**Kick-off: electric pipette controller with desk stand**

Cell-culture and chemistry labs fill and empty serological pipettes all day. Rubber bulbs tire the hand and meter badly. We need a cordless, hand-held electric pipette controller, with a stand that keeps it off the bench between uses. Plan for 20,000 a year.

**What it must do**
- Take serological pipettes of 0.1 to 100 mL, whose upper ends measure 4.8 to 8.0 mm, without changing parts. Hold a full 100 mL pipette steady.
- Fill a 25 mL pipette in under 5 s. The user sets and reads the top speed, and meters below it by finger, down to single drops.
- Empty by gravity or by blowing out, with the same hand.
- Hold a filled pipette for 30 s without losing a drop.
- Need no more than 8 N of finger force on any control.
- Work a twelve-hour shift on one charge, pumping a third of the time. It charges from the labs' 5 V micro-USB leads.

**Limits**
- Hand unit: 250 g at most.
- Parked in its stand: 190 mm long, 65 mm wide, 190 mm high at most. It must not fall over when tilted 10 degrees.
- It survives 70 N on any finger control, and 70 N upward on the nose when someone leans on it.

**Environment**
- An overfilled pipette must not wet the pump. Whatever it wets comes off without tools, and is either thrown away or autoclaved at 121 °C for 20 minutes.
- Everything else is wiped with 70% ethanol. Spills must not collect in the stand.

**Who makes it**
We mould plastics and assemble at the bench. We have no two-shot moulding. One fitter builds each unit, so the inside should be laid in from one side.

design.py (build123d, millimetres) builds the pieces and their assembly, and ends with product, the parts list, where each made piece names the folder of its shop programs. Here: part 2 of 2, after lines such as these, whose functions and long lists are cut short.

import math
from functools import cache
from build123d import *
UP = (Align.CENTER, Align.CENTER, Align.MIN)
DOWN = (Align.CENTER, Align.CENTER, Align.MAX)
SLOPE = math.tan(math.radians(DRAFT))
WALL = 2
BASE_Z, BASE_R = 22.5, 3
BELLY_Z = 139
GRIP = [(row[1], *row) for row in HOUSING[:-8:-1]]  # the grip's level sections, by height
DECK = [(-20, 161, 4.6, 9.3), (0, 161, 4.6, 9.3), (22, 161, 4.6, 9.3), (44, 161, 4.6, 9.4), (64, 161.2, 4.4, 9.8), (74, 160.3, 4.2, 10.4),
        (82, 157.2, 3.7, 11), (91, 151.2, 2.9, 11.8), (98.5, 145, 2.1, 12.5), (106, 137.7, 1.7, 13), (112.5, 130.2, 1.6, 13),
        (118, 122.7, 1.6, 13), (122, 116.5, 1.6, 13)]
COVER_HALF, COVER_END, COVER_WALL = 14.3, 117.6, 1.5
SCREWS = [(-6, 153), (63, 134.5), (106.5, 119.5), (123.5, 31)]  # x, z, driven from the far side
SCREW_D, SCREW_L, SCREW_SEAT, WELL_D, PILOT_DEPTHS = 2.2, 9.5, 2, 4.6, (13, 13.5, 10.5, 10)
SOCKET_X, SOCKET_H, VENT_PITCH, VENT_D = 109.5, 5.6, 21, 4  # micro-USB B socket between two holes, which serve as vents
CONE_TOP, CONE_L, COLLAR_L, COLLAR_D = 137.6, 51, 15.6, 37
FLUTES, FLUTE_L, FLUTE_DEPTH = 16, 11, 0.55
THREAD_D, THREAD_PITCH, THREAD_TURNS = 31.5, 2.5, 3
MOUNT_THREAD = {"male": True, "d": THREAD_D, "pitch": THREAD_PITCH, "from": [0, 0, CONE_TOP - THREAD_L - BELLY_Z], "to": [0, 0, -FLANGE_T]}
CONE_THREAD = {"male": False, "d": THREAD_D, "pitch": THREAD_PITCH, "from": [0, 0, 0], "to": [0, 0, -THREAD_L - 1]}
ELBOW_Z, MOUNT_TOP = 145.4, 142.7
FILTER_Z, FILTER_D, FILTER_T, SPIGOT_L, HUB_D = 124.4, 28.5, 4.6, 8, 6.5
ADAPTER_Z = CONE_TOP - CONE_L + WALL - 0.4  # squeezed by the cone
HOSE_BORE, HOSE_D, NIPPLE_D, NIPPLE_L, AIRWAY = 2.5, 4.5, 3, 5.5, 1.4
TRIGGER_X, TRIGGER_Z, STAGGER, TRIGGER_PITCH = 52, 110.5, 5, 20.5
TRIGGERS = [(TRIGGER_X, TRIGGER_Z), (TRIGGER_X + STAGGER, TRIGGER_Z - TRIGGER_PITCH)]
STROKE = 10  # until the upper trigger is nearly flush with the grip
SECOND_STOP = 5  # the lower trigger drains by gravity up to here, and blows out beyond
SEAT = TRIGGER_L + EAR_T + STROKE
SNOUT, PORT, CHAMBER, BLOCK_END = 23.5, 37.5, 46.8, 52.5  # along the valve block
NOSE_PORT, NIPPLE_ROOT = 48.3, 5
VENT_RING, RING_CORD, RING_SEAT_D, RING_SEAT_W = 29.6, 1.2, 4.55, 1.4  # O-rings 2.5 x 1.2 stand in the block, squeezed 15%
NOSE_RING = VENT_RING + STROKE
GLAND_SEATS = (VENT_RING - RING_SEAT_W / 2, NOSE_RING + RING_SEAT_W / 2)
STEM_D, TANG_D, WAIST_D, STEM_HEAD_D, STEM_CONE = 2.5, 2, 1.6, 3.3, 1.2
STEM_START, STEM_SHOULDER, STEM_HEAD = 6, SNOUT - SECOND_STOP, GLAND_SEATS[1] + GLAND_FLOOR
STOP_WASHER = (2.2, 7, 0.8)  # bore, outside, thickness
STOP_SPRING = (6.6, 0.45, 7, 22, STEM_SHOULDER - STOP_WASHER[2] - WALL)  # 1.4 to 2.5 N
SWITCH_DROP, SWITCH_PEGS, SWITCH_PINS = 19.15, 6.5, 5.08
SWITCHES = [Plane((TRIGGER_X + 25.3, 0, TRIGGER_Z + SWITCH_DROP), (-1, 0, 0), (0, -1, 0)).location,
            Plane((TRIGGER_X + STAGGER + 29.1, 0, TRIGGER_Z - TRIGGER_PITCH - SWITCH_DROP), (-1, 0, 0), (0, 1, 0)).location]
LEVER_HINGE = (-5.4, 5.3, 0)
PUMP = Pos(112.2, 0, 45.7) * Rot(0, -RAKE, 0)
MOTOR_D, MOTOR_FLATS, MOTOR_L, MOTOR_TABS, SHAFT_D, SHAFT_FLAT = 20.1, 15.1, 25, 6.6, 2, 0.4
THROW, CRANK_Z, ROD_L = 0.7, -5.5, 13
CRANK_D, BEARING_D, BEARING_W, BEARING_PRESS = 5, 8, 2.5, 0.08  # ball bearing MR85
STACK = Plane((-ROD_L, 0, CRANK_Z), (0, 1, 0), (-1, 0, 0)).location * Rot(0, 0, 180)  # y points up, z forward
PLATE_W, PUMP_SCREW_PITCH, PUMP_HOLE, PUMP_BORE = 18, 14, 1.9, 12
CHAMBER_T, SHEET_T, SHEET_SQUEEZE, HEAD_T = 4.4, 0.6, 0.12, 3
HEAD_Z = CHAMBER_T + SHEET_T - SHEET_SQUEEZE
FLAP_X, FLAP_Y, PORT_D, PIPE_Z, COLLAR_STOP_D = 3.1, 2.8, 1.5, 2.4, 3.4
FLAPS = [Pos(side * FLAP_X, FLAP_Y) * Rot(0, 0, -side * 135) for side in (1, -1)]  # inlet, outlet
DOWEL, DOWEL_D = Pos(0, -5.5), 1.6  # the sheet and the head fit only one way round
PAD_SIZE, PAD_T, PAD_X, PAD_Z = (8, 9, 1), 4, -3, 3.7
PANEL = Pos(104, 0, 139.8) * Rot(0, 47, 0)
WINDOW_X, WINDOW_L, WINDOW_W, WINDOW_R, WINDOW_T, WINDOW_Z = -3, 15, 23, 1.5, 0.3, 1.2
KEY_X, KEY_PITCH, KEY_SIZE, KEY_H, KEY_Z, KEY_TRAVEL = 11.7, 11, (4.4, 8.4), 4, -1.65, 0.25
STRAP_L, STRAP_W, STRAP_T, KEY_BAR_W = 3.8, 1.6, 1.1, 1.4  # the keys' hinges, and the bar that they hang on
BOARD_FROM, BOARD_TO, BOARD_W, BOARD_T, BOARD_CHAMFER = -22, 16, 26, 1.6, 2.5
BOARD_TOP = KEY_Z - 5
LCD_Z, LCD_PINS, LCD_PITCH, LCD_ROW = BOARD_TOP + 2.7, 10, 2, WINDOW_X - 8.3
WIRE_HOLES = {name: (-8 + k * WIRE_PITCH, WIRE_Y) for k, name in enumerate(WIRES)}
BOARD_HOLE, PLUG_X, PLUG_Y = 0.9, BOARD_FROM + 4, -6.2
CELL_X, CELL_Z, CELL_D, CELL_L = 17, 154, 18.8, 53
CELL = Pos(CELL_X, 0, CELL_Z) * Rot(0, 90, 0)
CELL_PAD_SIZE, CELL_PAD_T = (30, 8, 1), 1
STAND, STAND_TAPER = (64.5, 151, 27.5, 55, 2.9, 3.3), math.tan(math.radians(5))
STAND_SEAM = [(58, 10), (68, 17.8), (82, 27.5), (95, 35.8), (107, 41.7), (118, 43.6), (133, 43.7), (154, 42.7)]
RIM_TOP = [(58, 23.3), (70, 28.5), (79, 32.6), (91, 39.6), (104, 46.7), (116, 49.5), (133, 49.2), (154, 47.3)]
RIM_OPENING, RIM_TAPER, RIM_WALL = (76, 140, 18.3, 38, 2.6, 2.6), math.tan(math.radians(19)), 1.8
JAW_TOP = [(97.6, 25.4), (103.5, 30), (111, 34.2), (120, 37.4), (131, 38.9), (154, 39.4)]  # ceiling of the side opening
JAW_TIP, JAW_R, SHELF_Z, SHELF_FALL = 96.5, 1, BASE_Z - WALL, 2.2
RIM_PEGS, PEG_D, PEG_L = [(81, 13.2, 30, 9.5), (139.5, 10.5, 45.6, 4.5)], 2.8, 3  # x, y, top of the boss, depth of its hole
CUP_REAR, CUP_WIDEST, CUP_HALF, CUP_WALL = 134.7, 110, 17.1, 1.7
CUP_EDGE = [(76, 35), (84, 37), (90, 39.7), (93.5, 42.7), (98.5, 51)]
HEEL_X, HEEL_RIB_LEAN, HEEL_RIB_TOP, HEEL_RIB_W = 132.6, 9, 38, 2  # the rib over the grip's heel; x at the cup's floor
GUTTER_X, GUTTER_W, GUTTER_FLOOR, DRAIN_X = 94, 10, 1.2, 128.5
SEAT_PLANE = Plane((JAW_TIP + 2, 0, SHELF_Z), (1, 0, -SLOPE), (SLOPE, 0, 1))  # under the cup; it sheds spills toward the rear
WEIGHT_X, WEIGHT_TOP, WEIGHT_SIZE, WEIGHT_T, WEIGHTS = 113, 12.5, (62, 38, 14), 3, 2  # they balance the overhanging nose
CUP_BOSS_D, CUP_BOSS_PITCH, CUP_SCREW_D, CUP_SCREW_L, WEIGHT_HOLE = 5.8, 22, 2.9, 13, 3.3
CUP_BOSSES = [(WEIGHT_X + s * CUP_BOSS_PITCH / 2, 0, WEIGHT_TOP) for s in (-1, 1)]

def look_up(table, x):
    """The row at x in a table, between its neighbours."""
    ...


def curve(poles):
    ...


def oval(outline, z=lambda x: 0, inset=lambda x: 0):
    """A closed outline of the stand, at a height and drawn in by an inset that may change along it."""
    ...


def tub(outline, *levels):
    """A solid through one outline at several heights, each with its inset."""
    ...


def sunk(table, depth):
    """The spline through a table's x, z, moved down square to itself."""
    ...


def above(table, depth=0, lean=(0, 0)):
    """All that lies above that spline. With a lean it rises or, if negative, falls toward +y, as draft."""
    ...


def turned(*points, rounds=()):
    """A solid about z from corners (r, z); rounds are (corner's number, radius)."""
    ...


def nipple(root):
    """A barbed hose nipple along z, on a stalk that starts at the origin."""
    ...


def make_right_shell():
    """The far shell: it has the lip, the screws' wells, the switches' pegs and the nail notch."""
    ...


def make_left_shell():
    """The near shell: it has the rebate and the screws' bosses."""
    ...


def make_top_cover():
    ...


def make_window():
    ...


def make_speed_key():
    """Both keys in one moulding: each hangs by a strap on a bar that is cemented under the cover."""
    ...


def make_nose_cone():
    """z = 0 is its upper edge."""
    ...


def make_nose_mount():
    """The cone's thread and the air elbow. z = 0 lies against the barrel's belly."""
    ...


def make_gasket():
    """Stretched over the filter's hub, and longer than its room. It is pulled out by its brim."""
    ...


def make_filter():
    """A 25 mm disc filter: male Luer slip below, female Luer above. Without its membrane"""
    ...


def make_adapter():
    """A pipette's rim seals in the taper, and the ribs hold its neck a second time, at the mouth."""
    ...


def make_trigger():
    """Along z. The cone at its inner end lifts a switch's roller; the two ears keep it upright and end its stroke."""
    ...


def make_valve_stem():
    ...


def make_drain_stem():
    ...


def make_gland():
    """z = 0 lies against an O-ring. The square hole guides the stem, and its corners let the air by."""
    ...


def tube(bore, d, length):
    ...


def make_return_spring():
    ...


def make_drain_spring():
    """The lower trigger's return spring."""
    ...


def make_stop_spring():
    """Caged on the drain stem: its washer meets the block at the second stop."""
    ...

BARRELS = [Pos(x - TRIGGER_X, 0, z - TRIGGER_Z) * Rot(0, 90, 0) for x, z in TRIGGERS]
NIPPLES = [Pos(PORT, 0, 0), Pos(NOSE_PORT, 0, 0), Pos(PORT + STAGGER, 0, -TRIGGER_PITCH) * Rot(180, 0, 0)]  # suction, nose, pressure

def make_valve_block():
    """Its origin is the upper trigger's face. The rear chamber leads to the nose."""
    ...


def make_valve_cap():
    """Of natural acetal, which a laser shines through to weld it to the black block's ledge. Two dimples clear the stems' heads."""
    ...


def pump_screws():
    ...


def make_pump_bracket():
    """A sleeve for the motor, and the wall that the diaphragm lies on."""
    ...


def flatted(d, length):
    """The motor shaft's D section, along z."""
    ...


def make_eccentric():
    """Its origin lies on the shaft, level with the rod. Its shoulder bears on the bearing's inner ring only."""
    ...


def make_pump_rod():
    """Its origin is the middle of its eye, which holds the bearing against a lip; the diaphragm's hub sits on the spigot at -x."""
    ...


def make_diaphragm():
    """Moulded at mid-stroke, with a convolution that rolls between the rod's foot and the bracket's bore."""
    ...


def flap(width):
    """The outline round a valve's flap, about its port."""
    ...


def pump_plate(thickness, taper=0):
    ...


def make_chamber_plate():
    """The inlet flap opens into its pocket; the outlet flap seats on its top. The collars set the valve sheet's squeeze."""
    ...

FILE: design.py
def make_valve_sheet():
    r = COLLAR_STOP_D / 2 + 0.1
    notch = PLATE_W - PUMP_SCREW_PITCH + 2 * r
    with BuildPart() as sheet:
        with BuildSketch():
            Rectangle(PLATE_W, PLATE_W)
            with GridLocations(PLATE_W, PLATE_W, 2, 2):
                RectangleRounded(notch, notch, r, mode=Mode.SUBTRACT)
            with Locations(*FLAPS):
                add(flap(4), mode=Mode.SUBTRACT)
                add(flap(2.4))
            with Locations(DOWEL):
                Circle(DOWEL_D / 2 + 0.1, mode=Mode.SUBTRACT)
        extrude(amount=SHEET_T)
    return sheet.part


def pump_nipples():
    """Inlet and outlet, on the head; z points out of them."""
    return [Pos(x, 0, PIPE_Z) * Rot(-90, 0, 0) for x in (FLAP_X, -FLAP_X)]


def make_pump_head():
    with BuildPart() as head:
        add(pump_plate(HEAD_T))
        with BuildSketch(Plane.XZ.offset(-PLATE_W / 2)):
            with Locations((-FLAP_X, PIPE_Z), (FLAP_X, PIPE_Z)):
                Circle(1.8)
        extrude(amount=PLATE_W / 2 - 0.5)
        with Locations(*[at * Pos(0, 0, PLATE_W / 2 - 1) for at in pump_nipples()]):
            add(nipple(1))
        with Locations(*[at * Pos(0, 0, FLAP_Y - 0.3) for at in pump_nipples()]):
            Cylinder(AIRWAY / 2, 15, align=UP, mode=Mode.SUBTRACT)
        with Locations(*FLAPS):
            Cylinder(PORT_D / 2, PIPE_Z + 0.8, align=UP, mode=Mode.SUBTRACT)
        with Locations(DOWEL):
            Cylinder(DOWEL_D / 2 + 0.1, 1.6, align=UP, mode=Mode.SUBTRACT)
        with BuildSketch():
            with Locations(FLAPS[1]):
                add(flap(4))
        extrude(amount=0.8, mode=Mode.SUBTRACT)
    return head.part


def foam(size, thickness):
    with BuildPart() as pad:
        with BuildSketch():
            RectangleRounded(*size)
        extrude(amount=thickness)
    return pad.part


def make_pump_pad():
    return foam(PAD_SIZE, PAD_T)


def make_cell_pad():
    """Stuck in the cover, it presses the battery into its cradles."""
    return foam(CELL_PAD_SIZE, CELL_PAD_T)


def make_board():
    with BuildPart() as board:
        with BuildSketch():
            with Locations(((BOARD_FROM + BOARD_TO) / 2, 0)):
                Rectangle(BOARD_TO - BOARD_FROM, BOARD_W)
            chamfer(vertices().group_by(Axis.X)[-1], BOARD_CHAMFER)
        extrude(amount=BOARD_T)
        with Locations((LCD_ROW, 0, 0)):
            with GridLocations(0, LCD_PITCH, 1, LCD_PINS):
                Cylinder(BOARD_HOLE / 2, BOARD_T, align=UP, mode=Mode.SUBTRACT)
        with Locations(*WIRE_HOLES.values()):
            Cylinder(BOARD_HOLE / 2, BOARD_T, align=UP, mode=Mode.SUBTRACT)
    return board.part


def seam_z(x):
    return look_up(STAND_SEAM, x)[0]


def jaw_outline(more, pointed=False):
    """The opening through the stand's side, that much larger."""
    ceiling = sunk(JAW_TOP, -more)
    floor = [ceiling @ 1, (JAW_TOP[-1][0], 0, SHELF_Z - SHELF_FALL - more), (JAW_TIP + 2 - 3 * more * pointed, 0, SHELF_Z - more)]
    tip = Edge.make_line(floor[-1], ceiling @ 0) if pointed else Edge.make_three_point_arc(floor[-1], (JAW_TIP - more, 0, SHELF_Z + 2.3), ceiling @ 0)
    return Wire([ceiling, tip, *[Edge.make_line(p, q) for p, q in zip(floor, floor[1:])]])


def jaw(more=0.0):
    """The far half of that opening, with draft."""
    return Solid.make_loft([jaw_outline(more), jaw_outline(more + 0.6).translate((0, 50, 0))], ruled=True)


def cup_form(inset, z0, z1):
    """The cup follows the grip in front and stands upright behind."""
    def level(z):
        front = look_up(GRIP, z)[0] - CUP_WALL - 0.1
        shrink = 1.5 * SLOPE * (CUP_EDGE[-1][1] - z)
        return oval((front, CUP_REAR - shrink, CUP_HALF - shrink, CUP_WIDEST - front, 3.1, 2.6), lambda x: z, lambda x: inset)
    return Solid.make_loft([level(z0), level(z1)], ruled=True)


def stand_well():
    """The trough under the rim, before the side opening's wall is taken from it."""
    return Solid.make_loft([oval(STAND, lambda x: z, lambda x: STAND_TAPER * seam_z(x) + 1.5 + SLOPE * (seam_z(x) - z)) for z in (SHELF_Z, 55)], ruled=True)


def cup_hole():
    return tub((CUP_EDGE[0][0] + 4, CUP_REAR + 0.3, CUP_HALF + 0.2, 30, 3.1, 2.6), (SHELF_Z - 2 * WALL, 0.15), (55, -0.4))


def stand_hollow():
    """The room under the shelf."""
    roof = [(58, 7.6), (73.5, SHELF_Z - WALL), (JAW_TIP - 4, SHELF_Z - WALL), (154, SHELF_Z - SHELF_FALL - WALL - 0.3)]
    with BuildPart() as hollow:
        with BuildSketch(Plane.XZ):
            Polygon((58, -1), *roof, (154, -1), align=None)
        extrude(amount=40, both=True)
        add(tub(STAND, (-1, WALL - STAND_TAPER), (25, WALL + 25 * STAND_TAPER)), mode=Mode.INTERSECT)
    return hollow.part


def make_stand_body():
    with BuildPart() as pad:  # the cup stands on it
        with BuildSketch(SEAT_PLANE):
            with Locations((CUP_REAR - JAW_TIP - 23, 0)):
                RectangleRounded(48, 2 * CUP_HALF + 2, CUP_HALF)
                Rectangle(22, 2 * CUP_HALF + 2, align=(Align.MAX, Align.CENTER))
        extrude(amount=-SHELF_FALL - 0.2, taper=-45)
        split(bisect_by=Plane.YZ.offset(JAW_TIP + 2))
    with BuildPart() as bosses:
        for x, y, top, _ in RIM_PEGS:
            with Locations((x, -y, top), (x, y, top)):
                Cone(2.5 + SLOPE * 15, 2.5, 15, align=DOWN)
    well = stand_well() - Solid.extrude(Face(jaw_outline(WALL + 0.2, pointed=True)).translate((0, -40, 0)), (0, 80, 0)) - bosses.part
    outside, opening = tub(STAND, (0, 0), (50, 50 * STAND_TAPER)), jaw() + jaw().mirror(Plane.XZ)
    tools = [above(STAND_SEAM) - bosses.part, stand_hollow(), well, cup_hole().split(Plane.XY.offset(SHELF_Z))]
    with BuildPart() as body:
        add(outside)
        add(opening, mode=Mode.SUBTRACT)
        fillet(new_edges(outside, opening, combined=body.part), JAW_R)
        add(pad.part)
        for tool in tools:
            add(tool, mode=Mode.SUBTRACT)
        with Locations(*CUP_BOSSES):
            Cone(CUP_BOSS_D / 2 + 1.4, CUP_BOSS_D / 2 + 1.5, 6.3, align=UP)
            Cone(CUP_BOSS_D / 2 + 0.2, CUP_BOSS_D / 2 + 0.1, 9, align=UP, mode=Mode.SUBTRACT)
        for x, y, top, depth in RIM_PEGS:
            with Locations((x, -y, top), (x, y, top)):
                Cylinder(PEG_D / 2, PEG_L + 0.2, align=DOWN, mode=Mode.SUBTRACT)
                Cone(PEG_D / 2 - 0.25, PEG_D / 2 - 0.1, depth, align=DOWN, mode=Mode.SUBTRACT)
    return body.part


def rim_form(inset):
    """Flush with the stand at their seam, and leaning in from there."""
    def ring(rise, z):
        return oval(STAND, z, lambda x: STAND_TAPER * seam_z(x) + RIM_TAPER * rise + inset)
    return Solid.make_loft([ring(-3, lambda x: 0), ring(-3, lambda x: seam_z(x) - 3), ring(15, lambda x: seam_z(x) + 15), ring(15, lambda x: 65)], ruled=True)


def make_stand_rim():
    inside = rim_form(RIM_WALL) - above(RIM_TOP, RIM_WALL)
    with BuildPart() as pegs:
        for x, y, top, _ in RIM_PEGS:
            with Locations((x, -y, top), (x, y, top)):
                Cylinder(PEG_D / 2 - 0.05, PEG_L, align=DOWN)
                Cone(PEG_D / 2 - 0.05, PEG_D / 2 + 0.1, 8, align=UP)
    tools = [above(RIM_TOP), inside - pegs.part, tub(RIM_OPENING, (20, 0.2), (55, -0.2))]
    with BuildPart() as rim:
        add(rim_form(0))
        add(above(STAND_SEAM), mode=Mode.INTERSECT)
        add(pegs.part)
        for tool in tools:
            add(tool, mode=Mode.SUBTRACT)
    return rim.part


def over_cup():
    top = CUP_EDGE[-1]
    with BuildPart() as tool:
        with BuildSketch(Plane.XZ):
            with BuildLine():
                Spline(*CUP_EDGE)
                Polyline(top, (140, top[1]), (140, 70), (CUP_EDGE[0][0], 70), CUP_EDGE[0])
            make_face()
        extrude(amount=30, both=True)
    return tool.part


def heel_x(z):
    """The heel rib's face. It leans over the heel, so that the hand unit leaves the cup only along its rake."""
    return HEEL_X - (z - BASE_Z) * math.tan(math.radians(HEEL_RIB_LEAN))


def make_stand_cup():
    """A gutter under the socket and the vents leads to a drain through the foot of the rear wall. The heel rib is moulded through that drain."""
    wall, top = CUP_REAR - CUP_WALL / 2 - 0.4, HEEL_RIB_TOP
    with BuildPart() as drain:
        with BuildSketch(SEAT_PLANE.offset(GUTTER_FLOOR)):
            SlotCenterPoint((DRAIN_X - JAW_TIP - 17, 0), (GUTTER_X - JAW_TIP - 2 + GUTTER_W / 2, 0), GUTTER_W)
        extrude(amount=2)
        with Locations((DRAIN_X, 0, BASE_Z + 0.5)):
            Box(10, GUTTER_W - 2, 4, align=(Align.MIN, Align.CENTER, Align.MAX))
    tools = [cup_form(CUP_WALL, BASE_Z, 56), over_cup(), drain.part]
    with BuildPart() as cup:
        add(cup_form(0, SHELF_Z - 1, 55))
        split(bisect_by=SEAT_PLANE)
        for tool in tools:
            add(tool, mode=Mode.SUBTRACT)
        with BuildSketch(Plane.XZ):
            Polygon((heel_x(BASE_Z + 1), BASE_Z + 1), (wall, BASE_Z + 1), (wall, top + 7), (heel_x(top), top), align=None)
        extrude(amount=HEEL_RIB_W / 2, both=True)
        with Locations(*[(x, y, z + 0.2) for x, y, z in CUP_BOSSES]):  # short of the weights, so that the screws clamp the shelf
            Cone(CUP_BOSS_D / 2 - 0.2, CUP_BOSS_D / 2, 8.4, align=UP)
            Cone(0.41 * CUP_SCREW_D, 0.37 * CUP_SCREW_D, 7.5, align=UP, mode=Mode.SUBTRACT)
    return cup.part


def make_stand_weight():
    with BuildPart() as weight:
        with BuildSketch():
            RectangleRounded(*WEIGHT_SIZE)
            with GridLocations(CUP_BOSS_PITCH, 0, 2, 1):
                Circle(WEIGHT_HOLE / 2, mode=Mode.SUBTRACT)
        extrude(amount=WEIGHT_T)
    return weight.part


# Bought parts
def make_tapping_screw(d, length):
    return turned((0, -length), (0.1 * d, -length), (d / 2, 0.8 * d - length), (d / 2, 0), (0.95 * d, 0), (0.95 * d, 0.48 * d), (0.64 * d, 0.83 * d), (0, 0.83 * d))


def make_washer():
    return tube(2.2, 5, 0.3)


def make_stop_washer():
    return tube(*STOP_WASHER)


def make_inner_ring():
    return tube(CRANK_D, CRANK_D + 0.9, BEARING_W)


def make_outer_ring():
    """With the bearing's balls and shields"""
    return tube(CRANK_D + 1, BEARING_D, BEARING_W)


def make_o_ring():
    with BuildPart() as ring:
        Torus((STEM_D + RING_CORD) / 2, RING_CORD / 2)
    return ring.part


def make_motor():
    """Size 130, shaft downward."""
    with BuildPart() as motor:
        Cylinder(MOTOR_D / 2, MOTOR_L, align=UP)
        Box(MOTOR_D, MOTOR_FLATS, MOTOR_L, align=UP, mode=Mode.INTERSECT)
        fillet(motor.edges().group_by(Axis.Z)[0], 0.9)
        with Locations((0, 0, -1.6)):
            Cylinder(3.05, MOTOR_L + 3.1, align=UP)  # bearing bosses
        Cylinder(SHAFT_D / 2 + 0.02, 5.2, mode=Mode.SUBTRACT)
        with Locations((-MOTOR_TABS, 0, MOTOR_L), (MOTOR_TABS, 0, MOTOR_L)):
            Box(0.4, 2, 3, align=UP)  # terminals
    return motor.part


def make_motor_shaft():
    with BuildPart() as shaft:
        with Locations((0, 0, 2.5)):
            Cylinder(SHAFT_D / 2, 6, align=DOWN)
        add(flatted(SHAFT_D, 6).translate((0, 0, -9)))
    return shaft.part


def make_switch():
    with BuildPart() as case:
        with Locations((0, 1.75, 0)):
            Box(12.8, 6.5, 5.8)
        with GridLocations(SWITCH_PEGS, 0, 2, 1):
            Cylinder(1, 5.8, mode=Mode.SUBTRACT)
        with Locations(LEVER_HINGE):
            Cylinder(0.65, 3.4, mode=Mode.SUBTRACT)
        with Locations(*[(x, -3.25, 0) for x in (-SWITCH_PINS, 0, SWITCH_PINS)]):
            Box(0.5, 3.5, 1.2)  # terminals
    return case.part


def make_switch_lever():
    with BuildPart() as lever:
        with Locations(Location(LEVER_HINGE, (0, 0, 12.5))):
            Cylinder(0.6, 3.2)
            with Locations((5.4, 0, 0)):
                Box(10.8, 0.3, 3.2)
            with Locations((10.8, 1.9, 0)):
                Box(2, 4.1, 3.2)
            with Locations((10.8, 3.4, 0)):
                Cylinder(2.4, 2.6)  # roller
    return lever.part


def make_tact_switch():
    with BuildPart() as body:
        Box(6, 6, 3.5, align=UP)
        with GridLocations(4.5, 0, 2, 1):
            Box(0.7, 9, 0.3, align=UP)
        with Locations((0, 0, 3.5)):
            Cylinder(1.85, 2.6, mode=Mode.SUBTRACT)
    return body.part


def make_tact_button():
    return turned((0, 2.7), (1.75, 2.7), (1.75, 5), (0, 5))


def make_display():
    """The back of its light guide lies on z = 0. Two of its pins feed the backlight."""
    with BuildPart() as display:
        with Locations((WINDOW_X, 0, 0)):
            Box(14, 21, 2.8, align=UP)
        with Locations((LCD_ROW, 0, 1.6)):
            with GridLocations(0, LCD_PITCH, 1, LCD_PINS):
                Box(0.3, 0.6, 7.1, align=DOWN)
                Box(2, 0.6, 0.3, align=(Align.MIN, Align.CENTER, Align.MAX))
    return display.part


def make_battery():
    return turned((0, 0), (CELL_D / 2, 0), (CELL_D / 2, CELL_L), (0, CELL_L), rounds=[(1, 0.8), (2, 0.8)])


def make_socket():
    """Micro-USB B, mouth downward, with a flange that the shells grip."""
    with BuildPart() as socket:
        Box(2.5, 7.5, SOCKET_H, align=UP)
        with Locations((0, 0, WALL - 0.1)):
            Box(5, 13, 1, align=UP)
        Box(1.85, 6.9, 3.6, align=UP, mode=Mode.SUBTRACT)
        with Locations((0.3, 0, 0.8)):
            Box(0.6, 5, 3, align=UP)  # tongue
    return socket.part


def hose_path(start, end, *poles):
    """From one nipple's root to another's; z points out of each."""
    a, b = ([(at * Pos(0, 0, z)).position for z in (0, NIPPLE_L, NIPPLE_L + 2.5)] for at in (start, end))
    return Wire([Edge.make_line(*a[:2]), curve([*a[1:], *poles, *b[:0:-1]]), Edge.make_line(b[1], b[0])])


def make_hose(start, *way):
    with BuildPart() as hose:
        with BuildSketch(Plane(start)):
            Circle(HOSE_D / 2)
            Circle(HOSE_BORE / 2, mode=Mode.SUBTRACT)
        sweep(path=hose_path(start, *way))
    return hose.part


VALVE = Pos(TRIGGER_X, 0, TRIGGER_Z)
HEAD = PUMP * STACK * Pos(0, 0, HEAD_Z)
SUCTION, NOSE, PRESSURE = [VALVE * at * Pos(0, 0, NIPPLE_ROOT + 0.2) for at in NIPPLES]
INLET, OUTLET = [HEAD * at * Pos(0, 0, PLATE_W / 2 + 0.2) for at in pump_nipples()]
ELBOW = Pos(2.4, 0, ELBOW_Z) * Rot(0, 90, 0)
HOSES = {"Nose hose": (NOSE, ELBOW, (99, 1.5, 129), (88, 6, 134), (72, 6, 140.5), (55.5, 5, 141.5), (28, 12, 143.5), (16, 8, 144), (14.5, 2.5, 144.5)),
         "Suction hose": (SUCTION, INLET, (90.5, -1, 128.5), (96, -5.5, 131.5), (101.5, -10.5, 127.5), (102.5, -10.5, 117.5), (92.5, -5.5, 110),
                          (94, -8.5, 90), (94.5, -6.5, 73), (90, -3.5, 58)),
         "Pressure hose": (PRESSURE, OUTLET, (95.5, 1.5, 73.5), (94.5, 5.5, 68), (89.5, 4.5, 58))}  # no bend under R7, so that none kinks

if __name__ == "__main__":
    along_triggers = [VALVE * BARRELS[0], VALVE * BARRELS[1] * Rot(0, 0, 180)]
    keys = [PANEL * Pos(KEY_X, y, 0) for y in (-KEY_PITCH / 2, KEY_PITCH / 2)]
    crank, big_end = PUMP * Rot(0, 0, 90), PUMP * Pos(0, THROW, CRANK_Z)  # at mid-stroke
    rod = big_end * Rot(0, 0, math.degrees(math.asin(THROW / ROD_L)))
    hub = rod * Pos(-ROD_L - 0.65, 0, 0) * Rot(0, -90, 0)
    glands = [Pos(0, 0, GLAND_SEATS[0]) * Rot(180, 0, 0), Pos(0, 0, GLAND_SEATS[1])]
    trigger, ring, gland = make_trigger(), make_o_ring(), make_gland()
    switch, lever, tact, button, pad = make_switch(), make_switch_lever(), make_tact_switch(), make_tact_button(), make_pump_pad()
    shell_screw, pump_screw = make_tapping_screw(SCREW_D, SCREW_L), make_tapping_screw(1.7, 12)
    weight, cup_screw = make_stand_weight(), make_tapping_screw(CUP_SCREW_D, CUP_SCREW_L)
    assembly = Compound(children=[
        Pos(0, 0, 0) * make_stand_body(),  # Stand body-1
        Pos(0, 0, 0) * make_stand_rim(),  # Stand rim-1
        Pos(0, 0, 0) * make_stand_cup(),  # Stand cup-1
        *[Pos(WEIGHT_X, 0, WEIGHT_TOP - (k + 1) * WEIGHT_T) * weight for k in range(WEIGHTS)],  # Stand weight
        *[Pos(x, y, z - WEIGHTS * WEIGHT_T) * Rot(180, 0, 0) * cup_screw for x, y, z in CUP_BOSSES],  # Cup screw
        Pos(0, 0, 0) * make_right_shell(),  # Right shell-1
        Pos(0, 0, 0) * make_left_shell(),  # Left shell-1
        *[Pos(x, SCREW_SEAT, z) * Rot(-90, 0, 0) * shell_screw for x, z in SCREWS],  # Shell screw
        Pos(0, 0, 0) * make_top_cover(),  # Top cover-1
        PANEL * Pos(WINDOW_X, 0, WINDOW_Z) * make_window(),  # Window-1
        PANEL * Pos(KEY_X, 0, KEY_Z) * make_speed_key(),  # Speed key-1
        PANEL * Pos(0, 0, BOARD_TOP - BOARD_T) * make_board(),  # Control board-1
        PANEL * Pos(0, 0, LCD_Z) * make_display(),  # Display-1
        *[at * Pos(0, 0, BOARD_TOP) * tact for at in keys],  # Tact switch
        *[at * Pos(0, 0, BOARD_TOP) * button for at in keys],  # Tact button
        CELL * make_battery(),  # Battery-1
        Pos(CELL_X + CELL_L / 2, 0, DECK[0][1] + DECK[0][2] - COVER_WALL - CELL_PAD_T) * make_cell_pad(),  # Cell pad-1
        Pos(SOCKET_X, 0, BASE_Z + 0.2) * make_socket(),  # Charging socket-1
        Pos(0, 0, BELLY_Z) * make_nose_mount(),  # Nose mount-1
        Pos(0, 0, FILTER_Z + FILTER_T) * make_gasket(),  # Gasket-1
        Pos(0, 0, FILTER_Z) * make_filter(),  # Filter-1
        Pos(0, 0, ADAPTER_Z) * make_adapter(),  # Adapter-1
        Pos(0, 0, CONE_TOP) * make_nose_cone(),  # Nose cone-1
        VALVE * make_valve_block(),  # Valve block-1
        VALVE * make_valve_cap(),  # Valve cap-1
        *[at * trigger for at in along_triggers],  # Trigger
        along_triggers[0] * make_valve_stem(),  # Valve stem-1
        along_triggers[1] * make_drain_stem(),  # Drain stem-1
        *[at * Pos(0, 0, z) * ring for at in along_triggers for z in (VENT_RING, NOSE_RING)],  # O-ring
        *[at * end * gland for at in along_triggers for end in glands],  # Gland
        along_triggers[0] * Pos(0, 0, WALL) * make_return_spring(),  # Return spring-1
        along_triggers[1] * Pos(0, 0, WALL) * make_drain_spring(),  # Drain spring-1
        along_triggers[1] * Pos(0, 0, WALL) * make_stop_spring(),  # Stop spring-1
        along_triggers[1] * Pos(0, 0, STEM_SHOULDER - STOP_WASHER[2]) * make_stop_washer(),  # Stop washer-1
        *[at * switch for at in SWITCHES],  # Microswitch
        *[at * lever for at in SWITCHES],  # Switch lever
        PUMP * make_pump_bracket(),  # Pump bracket-1
        PUMP * make_motor(),  # Motor-1
        crank * make_motor_shaft(),  # Motor shaft-1
        crank * Pos(0, 0, CRANK_Z) * make_eccentric(),  # Eccentric-1
        big_end * Pos(0, 0, -BEARING_W / 2) * make_inner_ring(),  # Bearing inner ring-1
        big_end * Pos(0, 0, -BEARING_W / 2) * make_outer_ring(),  # Bearing outer ring-1
        rod * make_pump_rod(),  # Pump rod-1
        PUMP * STACK * make_diaphragm(),  # Diaphragm-1
        hub * make_washer(),  # Clamp washer-1
        hub * Pos(0, 0, 0.3) * make_tapping_screw(1.7, 5),  # Clamp screw-1
        PUMP * STACK * make_chamber_plate(),  # Chamber plate-1
        PUMP * STACK * Pos(0, 0, CHAMBER_T - SHEET_SQUEEZE / 2) * make_valve_sheet(),  # Valve sheet-1
        HEAD * make_pump_head(),  # Pump head-1
        *[HEAD * at * Pos(0, 0, HEAD_T) * pump_screw for at in pump_screws().locations],  # Pump screw
        *[PUMP * Pos(PAD_X, s * PLATE_W / 2, PAD_Z) * Rot(-90 * s, 0, 0) * pad for s in (-1, 1)],  # Pump pad
        Pos(0, 0, 0) * make_hose(*HOSES["Nose hose"]),  # Nose hose-1
        Pos(0, 0, 0) * make_hose(*HOSES["Suction hose"]),  # Suction hose-1
        Pos(0, 0, 0) * make_hose(*HOSES["Pressure hose"]),  # Pressure hose-1
    ])

    shells = ["Right shell-1", "Left shell-1"]
    made = lambda folder, material, finish, **more: dict(folder=folder, material=material, finish=finish, **more)
    WHITE, BLUE = "#f4f4f2 plastic", "#2d2f96 plastic"
    X, Z, front, down, near, far = [1, 0, 0], [0, 0, 1], [-1, 0, 0], [0, 0, -1], [0, -1, 0], [0, 1, 0]
    point = lambda at, *p: list((at * Pos(*p)).position)
    way = lambda at, *v: list((at * Pos(*v)).position - at.position)
    copies = lambda name, count: [f"{name}-{k + 1}" for k in range(count)]
    put = lambda copy, side=None, travel=0: {"put": [copy], "from": side, "travel": travel} if side else {"put": [copy]}
    pump_up, pump_front, panel_up = way(PUMP, 0, 0, 1), way(PUMP, -1, 0, 0), way(PANEL, 0, 0, 1)
    valves, speeds, stems = [(1, "aspirate"), (2, "dispense")], [(1, "slower"), (2, "faster")], {1: "Valve stem-1", 2: "Drain stem-1"}
    returns = {1: "Return spring-1", 2: "Drain spring-1"}
    key_hinge = -KEY_SIZE[0] / 2 - STRAP_L / 2
    key_swing = round(math.degrees(KEY_TRAVEL / -key_hinge), 1)
    hole = lambda name: ["unit", point(PANEL, *WIRE_HOLES[name], BOARD_TOP - BOARD_T), way(PANEL, 0, 0, -1)]
    wire = lambda name, colour, *stations: {"d": 0.9, "finish": f"{colour} rubber", "through": [hole(name), *[["unit", list(p), list(v)] for p, v in stations]]}
    loom = lambda k: [((93 + k, 10, 122), down), ((92 + k, 9.5, 92), down)]  # down the far side of the valve block
    act = lambda name, joint, start, end, grip, at, hold, by, curve, source="worked": dict(
        act=name, joint=joint, to=end, grip=grip, at=at, hold=hold, by=by, curve=curve, source=source, **{"from": start})
    mated = lambda name, mate, at, by, curve: dict(act=name, mate=mate, grip="Left shell-1", at=at, hold="Left shell-1", by=by, curve=curve, source="usual")
    spool = lambda k: [returns[k], *[[f"O-ring-{n}", stems[k]] for n in (2 * k - 1, 2 * k)]]
    (upper, lower), turns = [[x, 0, z] for x, z in TRIGGERS], 360 * THREAD_TURNS
    collar, nose_seal = [COLLAR_D / 2, 0, CONE_TOP - FLUTE_L - 2], [["Nose cone-1", "Adapter-1"], ["Nose cone-1", "Nose mount-1"]]
    product = {
        "name": "Electric pipette controller, 0.1 to 100 mL, with stand",
        "yearly": 20000,
        "pieces": {
            "Stand body": made("stand_body", "ABS", WHITE), "Stand rim": made("stand_rim", "ABS", BLUE), "Stand cup": made("stand_cup", "ABS", WHITE),
            "Stand weight": made("stand_weight", "steel DC01", "zinc steel"), "Cup screw": {"bought": "TAPPING 2.9x13"},
            "Right shell": made("right_shell", "ABS", WHITE), "Left shell": made("left_shell", "ABS", WHITE), "Top cover": made("top_cover", "ABS", WHITE),
            "Window": made("window", "PC", "clear"), "Speed key": made("speed_key", "ABS", "light grey plastic"),
            "Control board": made("control_board", "FR4", "green"),

            "Nose mount": made("nose_mount", "PP", WHITE, threads=[MOUNT_THREAD]),
            "Nose cone": made("nose_cone", "PP", BLUE, threads=[CONE_THREAD]),
            "Gasket": made("gasket", "silicone", "white rubber"), "Adapter": made("adapter", "silicone", "white rubber"),
            "Trigger": made("trigger", "PP", BLUE), "Gland": made("gland", "acetal (POM)", "white plastic"),
            "Valve stem": made("valve_stem", "stainless steel 303", "stainless steel"), "Drain stem": made("drain_stem", "stainless steel 303", "stainless steel"),
            "Valve block": made("valve_block", "acetal (POM)", "black plastic"), "Valve cap": made("valve_cap", "acetal (POM)", "white plastic"),
            "Drain spring": made("drain_spring", "stainless steel 304", "stainless steel"),
            "Return spring": made("return_spring", "stainless steel 304", "stainless steel"), "Stop spring": made("stop_spring", "stainless steel 304", "stainless steel"),
            "Stop washer": {"bought": "large washer M2, 2.2 x 7 x 0.8", "material": "stainless steel 304", "finish": "stainless steel", "grams": 0.2},
            "Cell pad": made("cell_pad", "foam", "dark grey foam"),
            "Pump bracket": made("pump_bracket", "ABS", "black plastic"), "Eccentric": made("eccentric", "acetal (POM)", "white plastic"),
            "Pump rod": made("pump_rod", "PA6", "grey plastic"), "Diaphragm": made("diaphragm", "silicone", "white rubber", flexible=True),
            "Chamber plate": made("chamber_plate", "ABS", "black plastic"), "Valve sheet": made("valve_sheet", "silicone", "white rubber"),
            "Pump head": made("pump_head", "acetal (POM)", "black plastic"), "Pump pad": made("pump_pad", "foam", "dark grey foam"),
            "Shell screw": {"bought": "TAPPING 2.2x9.5"}, "Pump screw": {"bought": "TAPPING 1.7x12"}, "Clamp screw": {"bought": "TAPPING 1.7x5"},
            "Clamp washer": {"bought": "ISO7089 M2"}, "O-ring": {"bought": "ORING 2.5x1.2", "material": "rubber NBR"},
            "Filter": {"bought": "hydrophobic disc filter 25 mm, PTFE 0.45 um, Luer", "material": "PP", "finish": "white plastic", "grams": 2.5},
            "Battery": {"bought": "lithium-ion pack 18500, 3.7 V 2000 mAh, with protection board, thermistor and plug", "material": "steel", "finish": "blue plastic", "grams": 37},
            "Display": {"bought": "segment LCD on an edge-lit light guide with white LED, 1 digit and battery sign, 10 pins at 2, 21 x 14", "material": "glass", "finish": "black glass", "grams": 2},
            "Charging socket": {"bought": "micro-USB B socket with flange and solder tails, 5 V 1 A", "material": "brass", "finish": "nickel", "grams": 0.6},
            **{name: {"bought": "brushed DC motor, flat can 20 x 15 x 25, D shaft, 3.7 V 0.4 A, 7000 rpm", "material": "steel", "finish": "zinc steel", "grams": grams}
               for name, grams in [("Motor", 16.6), ("Motor shaft", 0.27)]},
            **{name: {"bought": "shielded ball bearing MR85ZZ, 5 x 8 x 2.5, greased", "material": "steel", "finish": "steel", "grams": grams}
               for name, grams in [("Bearing inner ring", 0.13), ("Bearing outer ring", 0.22)]},
            **{name: {"bought": "roller lever microswitch 13 x 6, gold contacts, 0.1 A, 0.8 N", "material": material, "finish": finish, "grams": grams}
               for name, material, finish, grams in [("Microswitch", "pbt", "black plastic", 0.5), ("Switch lever", "stainless steel 301", "stainless steel", 0.2)]},
            **{name: {"bought": "gull-wing tactile switch 6 x 6, 5 high, 1.6 N", "material": material, "finish": "black plastic", "grams": grams}
               for name, material, grams in [("Tact switch", "pa6", 0.25), ("Tact button", "pom", 0.03)]},
            **{name: {"bought": "silicone hose 2.5 x 4.5", "material": "silicone", "finish": "white rubber", "tube": HOSE_D, "flexible": True} for name in HOSES}},
        "bodies": {
            "stand": ["Stand body-1", "Stand rim-1", "Stand cup-1", *copies("Stand weight", WEIGHTS), *copies("Cup screw", 2)],
            "unit": [*shells, *copies("Shell screw", 4), "Top cover-1", "Window-1", "Speed key-1", "Control board-1", "Display-1", *copies("Tact switch", 2),
                     "Battery-1", "Cell pad-1", *copies("O-ring", 4), *copies("Gland", 4),
                     "Charging socket-1", "Nose mount-1", "Gasket-1", "Valve block-1", "Valve cap-1", *returns.values(), *copies("Microswitch", 2),
                     "Pump bracket-1", "Motor-1", "Diaphragm-1", "Chamber plate-1", "Valve sheet-1", "Pump head-1", *copies("Pump screw", 4),
                     *copies("Pump pad", 2), *[f"{name}-1" for name in HOSES]],
            "aspirate": ["Trigger-1", stems[1]], "dispense": ["Trigger-2", stems[2]], "stop washer": ["Stop washer-1", "Stop spring-1"],
            **{f"{name} lever": [f"Switch lever-{k}"] for k, name in valves},
            **{f"{name} button": [f"Tact button-{k}"] for k, name in speeds},
            "crank": ["Motor shaft-1", "Eccentric-1", "Bearing inner ring-1"], "rod": ["Pump rod-1", "Bearing outer ring-1", "Clamp washer-1", "Clamp screw-1"],
            "cone": ["Nose cone-1"], "adapter": ["Adapter-1"], "filter": ["Filter-1"]},
        "joins": [
            ["Stand rim-1", "Stand body-1", "glue"],  # cemented along the seam and on the pegs
            *[["Top cover-1", shell, "snap"] for shell in shells],
            *[[copy, "Top cover-1", "glue"] for copy in ("Window-1", "Speed key-1", "Cell pad-1")],
            *[["Nose mount-1", shell, "clamp"] for shell in shells],
            *[[copy, "Control board-1", "solder"] for copy in ["Display-1", *copies("Tact switch", 2)]],
            ["Gasket-1", "Nose mount-1", "press"], ["Valve cap-1", "Valve block-1", "weld"],
            *[[f"Trigger-{k}", stem, "press"] for k, stem in stems.items()], *[[copy, "Valve block-1", "press"] for copy in copies("Gland", 4)],
            ["Bearing inner ring-1", "Eccentric-1", "press"], ["Bearing outer ring-1", "Pump rod-1", "press"],
            ["Motor-1", "Pump bracket-1", "press"], ["Eccentric-1", "Motor shaft-1", "press"],  # their flats carry the torque
            *[[pad, "Pump bracket-1", "glue"] for pad in copies("Pump pad", 2)],
            *[[f"{name}-1", "Valve block-1", "press"] for name in HOSES], ["Nose hose-1", "Nose mount-1", "press"],
            ["Suction hose-1", "Pump head-1", "press"], ["Pressure hose-1", "Pump head-1", "press"]],
        "joints": [
            {"name": "lift", "type": "slide", "on": "stand", "moves": "unit", "at": [SOCKET_X, 0, BASE_Z], "axis": pump_up, "range": [0, 40], "comes_out": True},
            *[{"name": name, "type": "slide", "on": "unit", "moves": name, "at": [x + PORT, 0, z], "axis": X, "range": [0, STROKE]}
              for (_, name), (x, z) in zip(valves, TRIGGERS)],
            {"name": "second stop", "type": "slide", "on": "dispense", "moves": "stop washer", "at": point(along_triggers[1], 0, 0, STEM_SHOULDER), "axis": front,
             "range": [0, STROKE - SECOND_STOP]},
            *[{"name": f"{name} switch", "type": "hinge", "on": "unit", "moves": f"{name} lever", "at": point(at, *LEVER_HINGE), "axis": way(at, 0, 0, -1), "range": [0, 10.5]}
              for (_, name), at in zip(valves, SWITCHES)],
            *[{"name": f"{name} button", "type": "slide", "on": "unit", "moves": f"{name} button", "at": point(at, 0, 0, KEY_Z), "axis": way(PANEL, 0, 0, -1), "range": [0, KEY_TRAVEL]}
              for (_, name), at in zip(speeds, keys)],
            {"name": "motor", "type": "hinge", "on": "unit", "moves": "crank", "at": point(PUMP, 0, 0, CRANK_Z), "axis": pump_up},
            {"name": "big end", "type": "hinge", "on": "crank", "moves": "rod", "at": point(big_end, 0, 0, 0), "axis": pump_up},
            {"name": "cone", "type": "screw", "on": "unit", "moves": "cone", "at": [0, 0, CONE_TOP], "axis": down, "pitch": THREAD_PITCH,
             "range": [0, turns], "comes_out": True, "holds_by": ["Nose cone-1", "Adapter-1"]},
            {"name": "filter", "type": "slide", "on": "unit", "moves": "filter", "at": [0, 0, FILTER_Z], "axis": down, "range": [0, SPIGOT_L],
             "comes_out": True, "after": {"cone": turns}, "holds_by": ["Filter-1", "Gasket-1"]},
            {"name": "adapter", "type": "slide", "on": "filter", "moves": "adapter", "at": [0, 0, FILTER_Z], "axis": down, "range": [0, SPIGOT_L],
             "comes_out": True, "after": {"cone": turns}, "holds_by": ["Adapter-1", "Filter-1"]}],
        "limbs": [{"name": name, "of": "Speed key-1", "box": [[key_hinge, (k - 2) * KEY_PITCH, -1], [KEY_SIZE[0], (k - 1) * KEY_PITCH, KEY_H + 1]],
                   "at": point(at, key_hinge, 0, KEY_Z + STRAP_T / 2), "axis": far, "range": [0, key_swing]} for (k, name), at in zip(speeds, keys)],
        "stops": [*[{"joint": name, "at": 0, "between": [stems[k], f"Gland-{2 * k}"]} for k, name in valves],
                  *[{"joint": name, "at": STROKE, "between": [f"Trigger-{k}", "Valve block-1"]} for k, name in valves],
                  {"joint": "second stop", "at": 0, "between": ["Stop washer-1", stems[2]]}],
        "loops": [{"type": "slot", "between": ["unit", "rod"], "at": point(rod, -ROD_L, 0, 0), "axis": pump_up, "along": pump_front}],
        "followers": [*[{"joint": f"{name} switch", "between": [f"Switch lever-{k}", f"Trigger-{k}"], "toward": -1} for k, name in valves],
                      *[{"joint": f"{name} button", "between": [f"Tact button-{k}", name], "toward": -1} for k, name in speeds],
                      {"joint": "second stop", "between": ["Stop washer-1", "Valve block-1"], "toward": -1}],
        "bends": [["Diaphragm-1", copy] for copy in ("Pump rod-1", "Clamp washer-1", "Clamp screw-1")],
        "springs": [*[{"copy": returns[k], "from": [name, [x + WALL, 0, z]], "to": ["unit", [x + SEAT, 0, z]]} for (k, name), (x, z) in zip(valves, TRIGGERS)],
                    {"copy": "Stop spring-1", "from": ["dispense", point(along_triggers[1], 0, 0, WALL)],
                     "to": ["stop washer", point(along_triggers[1], 0, 0, WALL + STOP_SPRING[-1])]}],
        "cables": [
            *[wire(name, colour, ((86, 8 - 2 * k, 141.5 + k), front), (point(SWITCHES[0], x, -5, 0), down))
              for k, (name, colour, x) in enumerate([("aspirate", "yellow", 0), ("aspirate ground", "black", -SWITCH_PINS)])],
            *[wire(name, colour, *loom(k), ((84.7 + k, 7, 72), down), ((85.2 - 0.6 * x, 1.5, 63), near), (point(SWITCHES[1], x, -5, 0), Z))
              for k, (name, colour, x) in enumerate([("dispense", "yellow", 0), ("dispense ground", "black", -SWITCH_PINS)])],
            *[wire(name, colour, *loom(2 + k), ((102 + k, 8, 76.5 + k), X),
                   *[(point(PUMP, x + k, y, z), way(PUMP, 0, 0, -1)) for x, y, z in [(5.5, 8.3, 24), (2.5, 10.2, 4), (4, 8.5, -10.5)]],
                   ((SOCKET_X, 2.6 * k - 1.3, BASE_Z + 0.2 + SOCKET_H), down)) for k, (name, colour) in enumerate([("charger ground", "black"), ("charger", "red")])],
            *[wire(name, colour, *loom(4 + 4 * k), (point(PUMP, x, 0, MOTOR_L + 3), way(PUMP, 0, 0, -1)))
              for k, (name, colour, x) in enumerate([("motor minus", "blue", -MOTOR_TABS), ("motor plus", "red", MOTOR_TABS)])],
            *[{"d": 0.9, "finish": f"{colour} rubber", "through": [["unit", [CELL_X + CELL_L, y, CELL_Z + 2], X],
                                                                  ["unit", point(PANEL, BOARD_FROM + 1, PLUG_Y + y, BOARD_TOP + 0.6), way(PANEL, 1, 0, 0)]]}
              for colour, y in [("red", 1.25), ("black", 0), ("white", -1.25)]]],
        "order": [
            put("Stand body-1"), put("Stand cup-1", Z, 40), put("Stand rim-1", Z, 35),
            *[put(copy, down, 15) for copy in copies("Stand weight", WEIGHTS)], {"put": copies("Cup screw", 2), "from": down, "travel": 20},
            {"group": "unit", "steps": [
                put("Right shell-1"),
                {"group": "air", "steps": [
                    put("Valve block-1"),
                    *[step for k, stem in stems.items() for step in [
                        {"group": f"spool {k}", "steps": [put(stem), put(f"Gland-{2 * k}", front, 40), put(f"O-ring-{2 * k}", front, 40)]},
                        put(f"@spool {k}", X, 50), put(f"O-ring-{2 * k - 1}", front, 30), put(f"Gland-{2 * k - 1}", front, 30), put(returns[k], front, 35)]],
                    put("Stop washer-1", front, 20), put("Stop spring-1", front, 20),
                    {"put": copies("Trigger", 2), "from": front, "travel": 30},  # pressed on while a punch backs the stems' heads
                    put("Valve cap-1", X, 10),
                    put("Nose hose-1", Z, 8), put("Suction hose-1", Z, 8), put("Pressure hose-1", down, 8), put("Nose mount-1", front, 20),
                    {"group": "pump", "steps": [
                        put("Pump bracket-1"),
                        {"group": "rod", "steps": [put("Pump rod-1"), {"put": ["Bearing inner ring-1", "Bearing outer ring-1"], "from": way(PUMP, 0, 0, -1), "travel": 5}]},
                        put("@rod", way(rod, 1, 0, 0), 30), put("Diaphragm-1", pump_front, 5),
                        put("Clamp washer-1", way(hub, 0, 0, 1), 5), put("Clamp screw-1", way(hub, 0, 0, 1), 8),
                        {"put": ["Motor-1", "Motor shaft-1"], "from": pump_up, "travel": 20}, put("Eccentric-1", way(PUMP, 0, 0, -1), 12),
                        put("Chamber plate-1", pump_front, 8), put("Valve sheet-1", pump_front, 5), put("Pump head-1", pump_front, 8),
                        {"put": copies("Pump screw", 4), "from": pump_front, "travel": 15}, put("Pump pad-1", near, 5), put("Pump pad-2", far, 5)]},
                    put("@pump", way(PUMP, 0, 0, -1), 35)]},
                put("@air", near, 40),
                *[{"put": [f"Microswitch-{k}", f"Switch lever-{k}"], "from": near, "travel": 25} for k in (1, 2)],
                put("Charging socket-1", near, 25),
                {"group": "board", "steps": [
                    put("Control board-1"), *[{"put": [f"Tact switch-{k}", f"Tact button-{k}"], "from": panel_up, "travel": 8} for k in (1, 2)],
                    put("Display-1", panel_up, 10)]},  # the leads are soldered in before it covers their holes; their far ends are soldered in the shell
                put("@board", near, 35), put("Left shell-1", near, 30), {"put": copies("Shell screw", 4), "from": far, "travel": 30},
                put("Battery-1", Z, 25),
                {"group": "cover", "steps": [put("Top cover-1"), put("Window-1", panel_up, 5), put("Speed key-1", way(PANEL, 0, 0, -1), 12), put("Cell pad-1", down, 15)]},
                put("@cover", Z, 45),
                put("Gasket-1", down, 15), put("Filter-1", down, 15), put("Adapter-1", down, 12), put("Nose cone-1", down, 55)]},
            put("@unit", pump_up, 40)],
        "show": [{"move": {"lift": 40}, "seconds": 1}, {"move": {"faster": key_swing}, "light": True, "seconds": 0.3}, {"move": {"faster": 0}, "seconds": 0.2},
                 {"move": {"aspirate": STROKE, "motor": 720}, "seconds": 1.2}, {"move": {"aspirate": 0}, "seconds": 0.5},
                 {"move": {"dispense": SECOND_STOP}, "seconds": 0.7}, {"move": {"dispense": STROKE, "motor": 1440}, "seconds": 1},
                 {"move": {"dispense": 0}, "seconds": 0.5}, {"move": {"lift": 0}, "seconds": 1}],
        "spec": {
            "size": [170, 55, 166], "grams": 340,  # a hand unit of 208 g, and its stand
            "volts": 3.7, "watts": 1.5, "run_hours": 12,  # watts while it pumps; hours of work in which it pumps a third of the time
            "mates": [["Adapter-1", "nose"], ["Filter-1", "luer male"]],
            "wetted": ["Nose cone-1", "Adapter-1", "Filter-1", "Gasket-1"], "meets": ["water", "ethanol", "autoclave"], "range_c": [5, 121],  # 121 holds for these four only
            "loads": [{"on": "Nose cone-1", "newtons": 70, "way": Z, "at": [0, 0, CONE_TOP - CONE_L]}, *[{"joint": name, "newtons": 70} for _, name in valves]],
            "flows": [{"of": "air", "bar": 0.3, "in": [0, 0, ADAPTER_Z + 2], "out": point(INLET, 0, 0, 0), "open": {"aspirate": STROKE}, "shut": {"aspirate": 0}, "bore": 1},
                      {"of": "air", "bar": 0.3, "in": point(OUTLET, 0, 0, 0), "out": [0, 0, ADAPTER_Z + 2], "open": {"dispense": STROKE}, "shut": {"dispense": 0}, "bore": 1}],
            "acts": [
                act("lift", "lift", 0, 40, "Left shell-1", [100, -15.1, 70], "Stand body-1", [], [[0, 1.8], [40, 1.8]]),
                mated("push a pipette in", "serological pipette", [0, 0, ADAPTER_Z], ["Adapter-1"], [[0, 0], [2, 1], [10, 5], [13, 11], [16.5, 20]]),
                act("key press", "faster", 0, key_swing, "Speed key-1", point(keys[1], 0, 0, KEY_Z + KEY_H), "Left shell-1", ["Speed key-1", "dome of the bought tactile switch"],
                    [[0, 0.3], [0.6 * key_swing, 2.3], [0.8 * key_swing, 1.8], [key_swing, 3.2]], "usual"),
                act("aspirate", "aspirate", 0, STROKE, "Trigger-1", upper, "Left shell-1", spool(1), [[0, 4.8], [1.5, 6.2], [3, 5.9], [8.5, 7], [STROKE, 6.8]]),
                act("drain by gravity", "dispense", 0, SECOND_STOP, "Trigger-2", lower, "Left shell-1", spool(2), [[0, 2.6], [4, 3.1], [SECOND_STOP, 3.2]]),
                act("blow out", "dispense", SECOND_STOP, STROKE, "Trigger-2", lower, "Left shell-1", ["Stop spring-1", *spool(2)],
                    [[SECOND_STOP, 3.2], [SECOND_STOP + 0.1, 4.7], [6.5, 5.2], [STROKE, 6.3]]),
                mated("pull the pipette out", "serological pipette", [0, 0, ADAPTER_Z], ["Adapter-1"], [[0, 15], [3.5, 9], [6.5, 5], [14.5, 1], [16.5, 0]]),
                act("unscrew the nose cone", "cone", 0, turns, "Nose cone-1", collar, "Left shell-1", nose_seal, [[0, 200], [5, 70], [130, 10], [turns, 10]], "usual"),
                act("pull the adapter off", "adapter", 0, SPIGOT_L, "Adapter-1", [7.9, 0, ADAPTER_Z + 15], "Filter-1", [["Adapter-1", "Filter-1"]], [[0, 6], [4, 1.7], [SPIGOT_L, 0]]),
                act("pull the filter out", "filter", 0, SPIGOT_L, "Filter-1", [FILTER_D / 2, 0, FILTER_Z + FILTER_T / 2], "Left shell-1", [["Filter-1", "Gasket-1"]],
                    [[0, 12.5], [4, 5.6], [SPIGOT_L, 0]]),
                act("screw the nose cone on", "cone", turns, 0, "Nose cone-1", collar, "Left shell-1", nose_seal, [[turns, 10], [130, 10], [5, 85], [0, 400]], "usual"),
                mated("plug the charger in", "micro-USB plug", [SOCKET_X, 0, BASE_Z], ["springs of the bought socket"], [[0, 0], [2, 10], [3, 6], [3.5, 12]])]},
    }
